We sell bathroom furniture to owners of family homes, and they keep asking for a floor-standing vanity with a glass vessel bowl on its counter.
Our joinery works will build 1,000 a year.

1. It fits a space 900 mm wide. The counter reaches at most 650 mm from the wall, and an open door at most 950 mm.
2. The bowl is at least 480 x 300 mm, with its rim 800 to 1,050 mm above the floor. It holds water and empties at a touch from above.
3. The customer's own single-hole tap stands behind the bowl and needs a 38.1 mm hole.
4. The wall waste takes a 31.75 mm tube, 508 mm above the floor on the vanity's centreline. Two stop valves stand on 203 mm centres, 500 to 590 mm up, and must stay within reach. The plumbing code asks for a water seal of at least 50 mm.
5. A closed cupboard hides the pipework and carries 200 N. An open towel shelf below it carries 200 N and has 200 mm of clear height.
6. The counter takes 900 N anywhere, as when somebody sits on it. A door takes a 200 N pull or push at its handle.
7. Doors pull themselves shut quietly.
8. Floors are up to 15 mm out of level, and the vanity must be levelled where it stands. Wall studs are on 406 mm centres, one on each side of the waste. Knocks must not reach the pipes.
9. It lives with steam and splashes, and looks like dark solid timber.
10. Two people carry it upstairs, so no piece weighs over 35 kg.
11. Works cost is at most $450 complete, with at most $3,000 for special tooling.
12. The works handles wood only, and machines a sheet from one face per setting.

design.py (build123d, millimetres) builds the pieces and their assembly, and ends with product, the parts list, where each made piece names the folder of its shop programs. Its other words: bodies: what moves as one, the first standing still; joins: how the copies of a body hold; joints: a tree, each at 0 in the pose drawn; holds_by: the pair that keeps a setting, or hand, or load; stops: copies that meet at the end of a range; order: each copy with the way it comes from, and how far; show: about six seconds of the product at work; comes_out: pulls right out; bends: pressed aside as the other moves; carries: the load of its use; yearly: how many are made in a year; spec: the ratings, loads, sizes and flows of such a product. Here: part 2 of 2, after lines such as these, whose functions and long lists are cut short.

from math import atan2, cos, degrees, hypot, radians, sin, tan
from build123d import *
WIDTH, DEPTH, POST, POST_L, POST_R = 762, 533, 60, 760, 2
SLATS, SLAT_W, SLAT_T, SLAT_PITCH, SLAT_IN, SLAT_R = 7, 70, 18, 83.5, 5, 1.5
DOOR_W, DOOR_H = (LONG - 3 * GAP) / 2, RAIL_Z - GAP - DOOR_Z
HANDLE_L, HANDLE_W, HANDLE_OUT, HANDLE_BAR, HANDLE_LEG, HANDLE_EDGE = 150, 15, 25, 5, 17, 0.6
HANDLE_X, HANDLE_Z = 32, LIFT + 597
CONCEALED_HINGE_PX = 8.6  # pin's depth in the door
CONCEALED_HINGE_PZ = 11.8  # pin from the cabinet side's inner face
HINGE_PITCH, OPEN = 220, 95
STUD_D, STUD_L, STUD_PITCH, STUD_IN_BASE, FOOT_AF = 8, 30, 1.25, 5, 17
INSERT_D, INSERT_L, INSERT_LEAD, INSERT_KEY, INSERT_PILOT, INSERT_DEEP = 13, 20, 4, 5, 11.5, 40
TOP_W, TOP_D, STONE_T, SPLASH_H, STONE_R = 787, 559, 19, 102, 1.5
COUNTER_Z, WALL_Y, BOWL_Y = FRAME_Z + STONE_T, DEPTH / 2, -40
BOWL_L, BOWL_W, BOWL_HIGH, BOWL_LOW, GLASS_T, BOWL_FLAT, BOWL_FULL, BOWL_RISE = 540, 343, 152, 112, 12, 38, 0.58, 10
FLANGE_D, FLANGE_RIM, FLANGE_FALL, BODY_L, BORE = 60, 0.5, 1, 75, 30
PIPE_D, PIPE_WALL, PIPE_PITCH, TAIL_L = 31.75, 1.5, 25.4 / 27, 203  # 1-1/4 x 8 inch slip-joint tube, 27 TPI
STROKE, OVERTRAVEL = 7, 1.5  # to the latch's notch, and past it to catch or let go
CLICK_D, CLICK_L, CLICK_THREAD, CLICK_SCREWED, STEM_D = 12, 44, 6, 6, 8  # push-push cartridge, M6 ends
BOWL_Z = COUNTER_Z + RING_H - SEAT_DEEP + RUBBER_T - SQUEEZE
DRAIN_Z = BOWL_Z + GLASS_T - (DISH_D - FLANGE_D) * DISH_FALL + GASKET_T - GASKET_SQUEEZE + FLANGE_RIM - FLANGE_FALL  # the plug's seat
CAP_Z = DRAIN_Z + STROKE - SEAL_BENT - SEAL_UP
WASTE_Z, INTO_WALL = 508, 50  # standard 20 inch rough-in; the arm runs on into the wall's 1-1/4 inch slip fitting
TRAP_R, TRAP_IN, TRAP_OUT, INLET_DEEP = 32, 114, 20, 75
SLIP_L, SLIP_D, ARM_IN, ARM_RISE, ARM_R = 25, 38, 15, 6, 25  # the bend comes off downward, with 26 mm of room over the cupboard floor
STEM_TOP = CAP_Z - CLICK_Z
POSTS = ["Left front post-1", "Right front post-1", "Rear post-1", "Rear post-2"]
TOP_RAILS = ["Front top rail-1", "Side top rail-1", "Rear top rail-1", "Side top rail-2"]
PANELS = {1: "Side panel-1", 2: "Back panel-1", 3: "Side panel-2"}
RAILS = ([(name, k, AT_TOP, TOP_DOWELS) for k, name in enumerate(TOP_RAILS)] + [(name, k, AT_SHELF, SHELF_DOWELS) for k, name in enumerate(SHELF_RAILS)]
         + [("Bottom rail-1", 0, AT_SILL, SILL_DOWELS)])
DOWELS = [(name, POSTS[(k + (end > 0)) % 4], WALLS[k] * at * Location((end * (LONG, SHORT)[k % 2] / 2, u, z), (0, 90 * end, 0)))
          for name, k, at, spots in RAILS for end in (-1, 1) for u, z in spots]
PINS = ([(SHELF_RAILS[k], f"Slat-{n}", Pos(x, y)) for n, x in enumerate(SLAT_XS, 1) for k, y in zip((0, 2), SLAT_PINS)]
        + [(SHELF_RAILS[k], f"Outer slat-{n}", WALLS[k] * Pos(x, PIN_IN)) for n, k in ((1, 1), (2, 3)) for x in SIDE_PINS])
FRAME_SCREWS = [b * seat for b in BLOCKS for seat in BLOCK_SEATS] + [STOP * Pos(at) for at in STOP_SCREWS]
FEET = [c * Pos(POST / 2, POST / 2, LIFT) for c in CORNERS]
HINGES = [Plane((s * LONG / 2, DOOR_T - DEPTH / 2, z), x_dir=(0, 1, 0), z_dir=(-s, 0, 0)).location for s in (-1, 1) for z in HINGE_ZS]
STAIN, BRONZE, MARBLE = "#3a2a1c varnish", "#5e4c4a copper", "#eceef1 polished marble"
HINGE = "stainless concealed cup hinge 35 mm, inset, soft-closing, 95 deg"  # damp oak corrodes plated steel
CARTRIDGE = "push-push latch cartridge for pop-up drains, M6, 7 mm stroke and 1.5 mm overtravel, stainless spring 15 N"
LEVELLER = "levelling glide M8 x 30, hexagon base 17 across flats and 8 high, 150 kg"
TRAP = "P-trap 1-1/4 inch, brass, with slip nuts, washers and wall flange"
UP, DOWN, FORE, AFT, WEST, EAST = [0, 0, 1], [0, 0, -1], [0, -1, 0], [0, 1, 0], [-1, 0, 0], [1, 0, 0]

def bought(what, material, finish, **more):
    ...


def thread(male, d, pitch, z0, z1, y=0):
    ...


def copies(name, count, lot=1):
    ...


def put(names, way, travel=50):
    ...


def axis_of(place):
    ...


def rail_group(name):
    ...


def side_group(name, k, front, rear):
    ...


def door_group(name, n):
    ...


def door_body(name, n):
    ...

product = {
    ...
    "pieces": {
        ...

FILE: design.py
        "Quartz top": bought("engineered quartz top 787 x 559 x 19, veined like marble, flexural strength at least 30 MPa, polished and drilled", "engineered quartz", MARBLE, grams=19900),
        "Backsplash": bought("engineered quartz backsplash 787 x 102 x 19, veined like marble, polished", "engineered quartz", MARBLE, grams=3700),
        "Glass bowl": bought("toughened glass vessel bowl 540 x 343, wall 12, with a countersunk drain hole", "glass", "clear", grams=5600),
        "Hinge arm": bought(HINGE, "stainless steel 304", "stainless steel", grams=48),

        "Hinge cup": bought(HINGE, "stainless steel 304", "stainless steel", grams=19),
        "Cartridge barrel": bought(CARTRIDGE, "brass", "brass", threads=[thread(True, CLICK_THREAD, 1, -CLICK_SCREWED, 0)]),
        "Cartridge stem": bought(CARTRIDGE, "brass", BRONZE, threads=[thread(True, CLICK_THREAD, 1, STEM_TOP, STEM_TOP + CLICK_SCREWED)]),
        "Trap bend": bought(TRAP, "brass", BRONZE, threads=[thread(True, SLIP_D, 2, z - 10, z, y) for y, z in ((0, TRAP_IN), (2 * TRAP_R, TRAP_OUT))]),
        "Trap arm": bought(TRAP, "brass", BRONZE),
        "Slip nut": bought(TRAP, "brass", BRONZE, threads=[thread(False, SLIP_D, 2, -8, 0)]),
        "Slip washer": bought(TRAP, "rubber EPDM", "black rubber"),
        "Wall flange": bought(TRAP, "brass", BRONZE),
        "Tailpiece O-ring": {"bought": "ORING 30x2", "material": "rubber EPDM"},
        "Leveller base": bought(LEVELLER, "pa6", "black plastic", grams=2),
        "Leveller stud": bought(LEVELLER, "zinc steel", "zinc steel", grams=12, threads=[thread(True, STUD_D, STUD_PITCH, 0, STUD_L)]),
        "Foot insert": bought("screw-in insert nut for furniture legs, M8 x 20", "zinc alloy", "zinc", grams=3.9,
                              threads=[thread(False, STUD_D, STUD_PITCH, INSERT_KEY, INSERT_L), thread(True, INSERT_D, -INSERT_LEAD, 0, INSERT_L)]),
        "Dowel": bought("wood dowel 8 x 40, beech, fluted", "beech", "beech"),
        "Slat dowel": bought("wood dowel 6 x 30, beech, fluted", "beech", "beech"),
        "Short edge band": bought("oak veneer edging 0.5 from the roll, trimmed flush with the door's top or bottom", "oak", STAIN),
        "Long edge band": bought("oak veneer edging 0.5 from the roll, trimmed flush with the door's side", "oak", STAIN),
        "Wall strap": bought("anti-tip furniture strap 25 x 200", "nylon webbing", "black fabric", grams=7),
        "Bumper": {"bought": "FOOT 10x3"},
        "Frame screw": {"bought": "WOOD 4x40", "finish": "stainless steel"},
        "Cup screw": {"bought": "WOOD 3.5x15", "finish": "stainless steel"},
        "Plate screw": {"bought": "WOOD 3.5x25", "finish": "stainless steel"},
        "Strap screw": {"bought": "TAPPING 3.9x22", "finish": "stainless steel"},
        "Strap washer": bought("large or penny washer ISO7093 M4, 12 x 1, zinc steel", "mild steel", "zinc steel", grams=0.77),
        "Handle screw": {"bought": "ISO7045 M4x25"},
    },
    "bodies": {"cabinet": POSTS, "left door": door_body("Left door", 1), "right door": door_body("Right door", 2),
               "plug": ["Drain cap-1", "Cap seal-1", "Cartridge stem-1"], **{f"foot {n}": [f"Leveller stud-{n}", f"Leveller base-{n}"] for n in (1, 2, 3, 4)}},
    "joins": [  # wood takes a water-resistant glue
        *[[f"Dowel-{n}", wood, "glue"] for n, (*pair, _) in enumerate(DOWELS, 1) for wood in pair],
        *[[f"Slat dowel-{n}", wood, "glue"] for n, (*pair, _) in enumerate(PINS, 1) for wood in pair],
        *[[name, POSTS[(k + end) % 4], "glue"] for name, k, _, _ in RAILS for end in (0, 1)],
        *[[name, wood, "glue"] for k, name in PANELS.items() for wood in (POSTS[k], POSTS[(k + 1) % 4], TOP_RAILS[k], "Cupboard floor-1")],
        *[[f"Corner block-{k + 1}", TOP_RAILS[k - side], "glue"] for k in range(4) for side in (0, 1)],
        ["Cupboard floor-1", "Bottom rail-1", "glue"], ["Door stop-1", "Front top rail-1", "glue"],
        *[[name, POSTS[k], "glue"] for k in (0, 1) for name in copies("Hinge block", 2, k + 1)],
        *[[name, "Door stop-1", "glue"] for name in copies("Bumper", 2)],  # self-adhesive
        *[[band, name, "glue"] for n, name in ((1, "Left door-1"), (2, "Right door-1")) for band in copies("Short edge band", 2, n) + copies("Long edge band", 2, n)],
        *[["Quartz top-1", name, "glue"] for name in POSTS + TOP_RAILS + copies("Corner block", 4) + ["Backsplash-1", "Mounting ring-1"]],  # bedded in neutral silicone, drawn without thickness
        ["Slip washer-1", "Tailpiece-1", "press"], ["Slip washer-2", "Trap arm-1", "press"],  # compression joints: the slip nuts clamp the washers onto the tubes
        ["Wall flange-1", "Trap arm-1", "press"],  # pushed on by hand and held by its tabs
    ],
    "joints": [
        *[{"name": name, "type": "hinge", "on": "cabinet", "moves": name, "at": (HINGES[n - 1] * Pos(-CONCEALED_HINGE_PX, 0, CONCEALED_HINGE_PZ)).position, "axis": way,
           "range": [0, OPEN], "holds_by": [f"Hinge arm-{n}", f"Hinge cup-{n}"]} for name, n, way in (("left door", 1, DOWN), ("right door", 3, UP))],
        # The cartridge's own spring lifts the plug, and its latch holds it shut at STROKE
        {"name": "plug", "type": "slide", "on": "cabinet", "moves": "plug", "at": [0, BOWL_Y, CAP_Z], "axis": DOWN, "range": [0, STROKE + OVERTRAVEL],
         "holds_by": ["Cartridge barrel-1", "Cartridge stem-1"]},
        # The feet set 17 mm and then screw right out; in use they stay on the floor and the cabinet rises
        *[{"name": f"level {n}", "type": "screw", "on": "cabinet", "moves": f"foot {n}", "at": at.position, "axis": DOWN, "pitch": STUD_PITCH,
           "range": [0, 360 * STUD_L / STUD_PITCH], "comes_out": True} for n, at in enumerate(FEET, 1)],
    ],
    "stops": [{"joint": "left door", "at": 0, "between": ["Left door-1", "Bumper-1"]}, {"joint": "right door", "at": 0, "between": ["Right door-1", "Bumper-2"]},
              *[{"joint": "plug", "at": end, "between": ["Cartridge stem-1", "Cartridge barrel-1"]} for end in (0, STROKE + OVERTRAVEL)]],
    "bends": [["Cap seal-1", "Drain body-1"]],

    "order": [
        *[rail_group(name) for name, *_ in RAILS], side_group("left side", 3, 0, 3), side_group("right side", 1, 1, 2),
        {"put": ["@left side"]}, *[put(f"@{name} dowelled", EAST, 70) for name, k, *_ in RAILS[::-1] if k % 2 == 0], put("@right side", EAST, 100),
        put(copies("Corner block", 4), UP), put("Door stop-1", AFT), *[put(f"Frame screw-{n}", axis_of(at)) for n, at in enumerate(FRAME_SCREWS, 1)],
        {"put": copies("Slat", SLATS), "path": [[0, 0, 30], [0, -DEPTH, 0]]}, put(copies("Bumper", 2), FORE),
        door_group("Left door", 1), put("@left door", FORE, 100), {"put": copies("Plate screw", 4, 1), "path": [[150, 0, 0], [0, 0, DOOR_H]]},
        door_group("Right door", 2), put("@right door", FORE, 100), {"put": copies("Plate screw", 4, 2), "path": [[-150, 0, 0], [0, 0, DOOR_H]]},
        *[put(name, FORE) for name in ("Wall strap-1", "Strap washer-1", "Strap screw-1")],
        *[put(name, UP, 250) for name in ("Quartz top-1", "Backsplash-1", "Mounting ring-1", "Ring gasket-1", "Glass bowl-1", "Bowl gasket-1")],
        {"group": "drain", "steps": [{"put": ["Drain body-1"]}, put("Tailpiece O-ring-1", DOWN), put("Tailpiece-1", DOWN), put(["Cartridge barrel-1", "Cartridge stem-1"], UP, 100)]},
        {"group": "cap", "steps": [{"put": ["Drain cap-1"]}, put("Cap seal-1", DOWN)]}, put("@drain", UP, 450), put("@cap", UP, 200),
        {"group": "locknut stack", "steps": [{"put": ["Locknut-1"]}, put("Friction washer-1", UP), put("Cone gasket-1", UP)]},
        {"group": "slip joint", "steps": [{"put": ["Slip nut-1"]}, put("Slip washer-1", DOWN)]},
        *[{"put": [name], "path": [[0, 0, -drop], [0, DEPTH, 0]]} for name, drop in (("@locknut stack", 250), ("@slip joint", 50))],
        {"group": "flanged arm", "steps": [{"put": ["Trap arm-1"]}, put("Wall flange-1", AFT, 80)]},
        {"group": "trap", "steps": [{"put": ["Trap bend-1"]}, *[put(name, UP) for name in ("Slip washer-2", "Slip nut-2", "@flanged arm")]]},
        {"put": ["@trap"], "path": [[0, 0, -SLIP_L - 0.5], [60, 0, 0], [0, 0, 65], [0, 400, 0]]},  # the slip nuts are tightened last
    ],
    "show": [{"move": {"plug": STROKE}, "seconds": 0.7}, {"move": {"left door": OPEN, "right door": OPEN}, "seconds": 2},
             {"move": {"plug": 0}, "seconds": 0.8}, {"move": {"left door": 15, "right door": 15}, "seconds": 1.3}, {"move": {"left door": 0, "right door": 0}, "seconds": 1.2}],
    "carries": [{"on": ["Quartz top-1"], "newtons": 900}, {"on": copies("Slat", SLATS), "newtons": 200}, {"on": ["Cupboard floor-1"], "newtons": 200},
                {"on": ["Glass bowl-1"], "newtons": 70}],
    "spec": {"size": [TOP_W, TOP_D + INTO_WALL, BOWL_Z + BOWL_HIGH],
             "loads": [{"on": "Handle-1", "newtons": 200, "way": FORE, "at": [-HANDLE_X, -DEPTH / 2 - HANDLE_OUT, HANDLE_Z]}],
             # "bore" is the width of the slots round the plug and in the spider, which together equal a 21 mm pipe
             "flows": [{"of": "water", "bar": 0.01, "in": [FLANGE_D / 2 - 5, BOWL_Y, DRAIN_Z + STROKE / 2], "out": [0, WALL_Y - 2 * PIPE_D, WASTE_Z],
                        "open": {"plug": 0}, "shut": {"plug": STROKE}, "bore": 5}]},
}
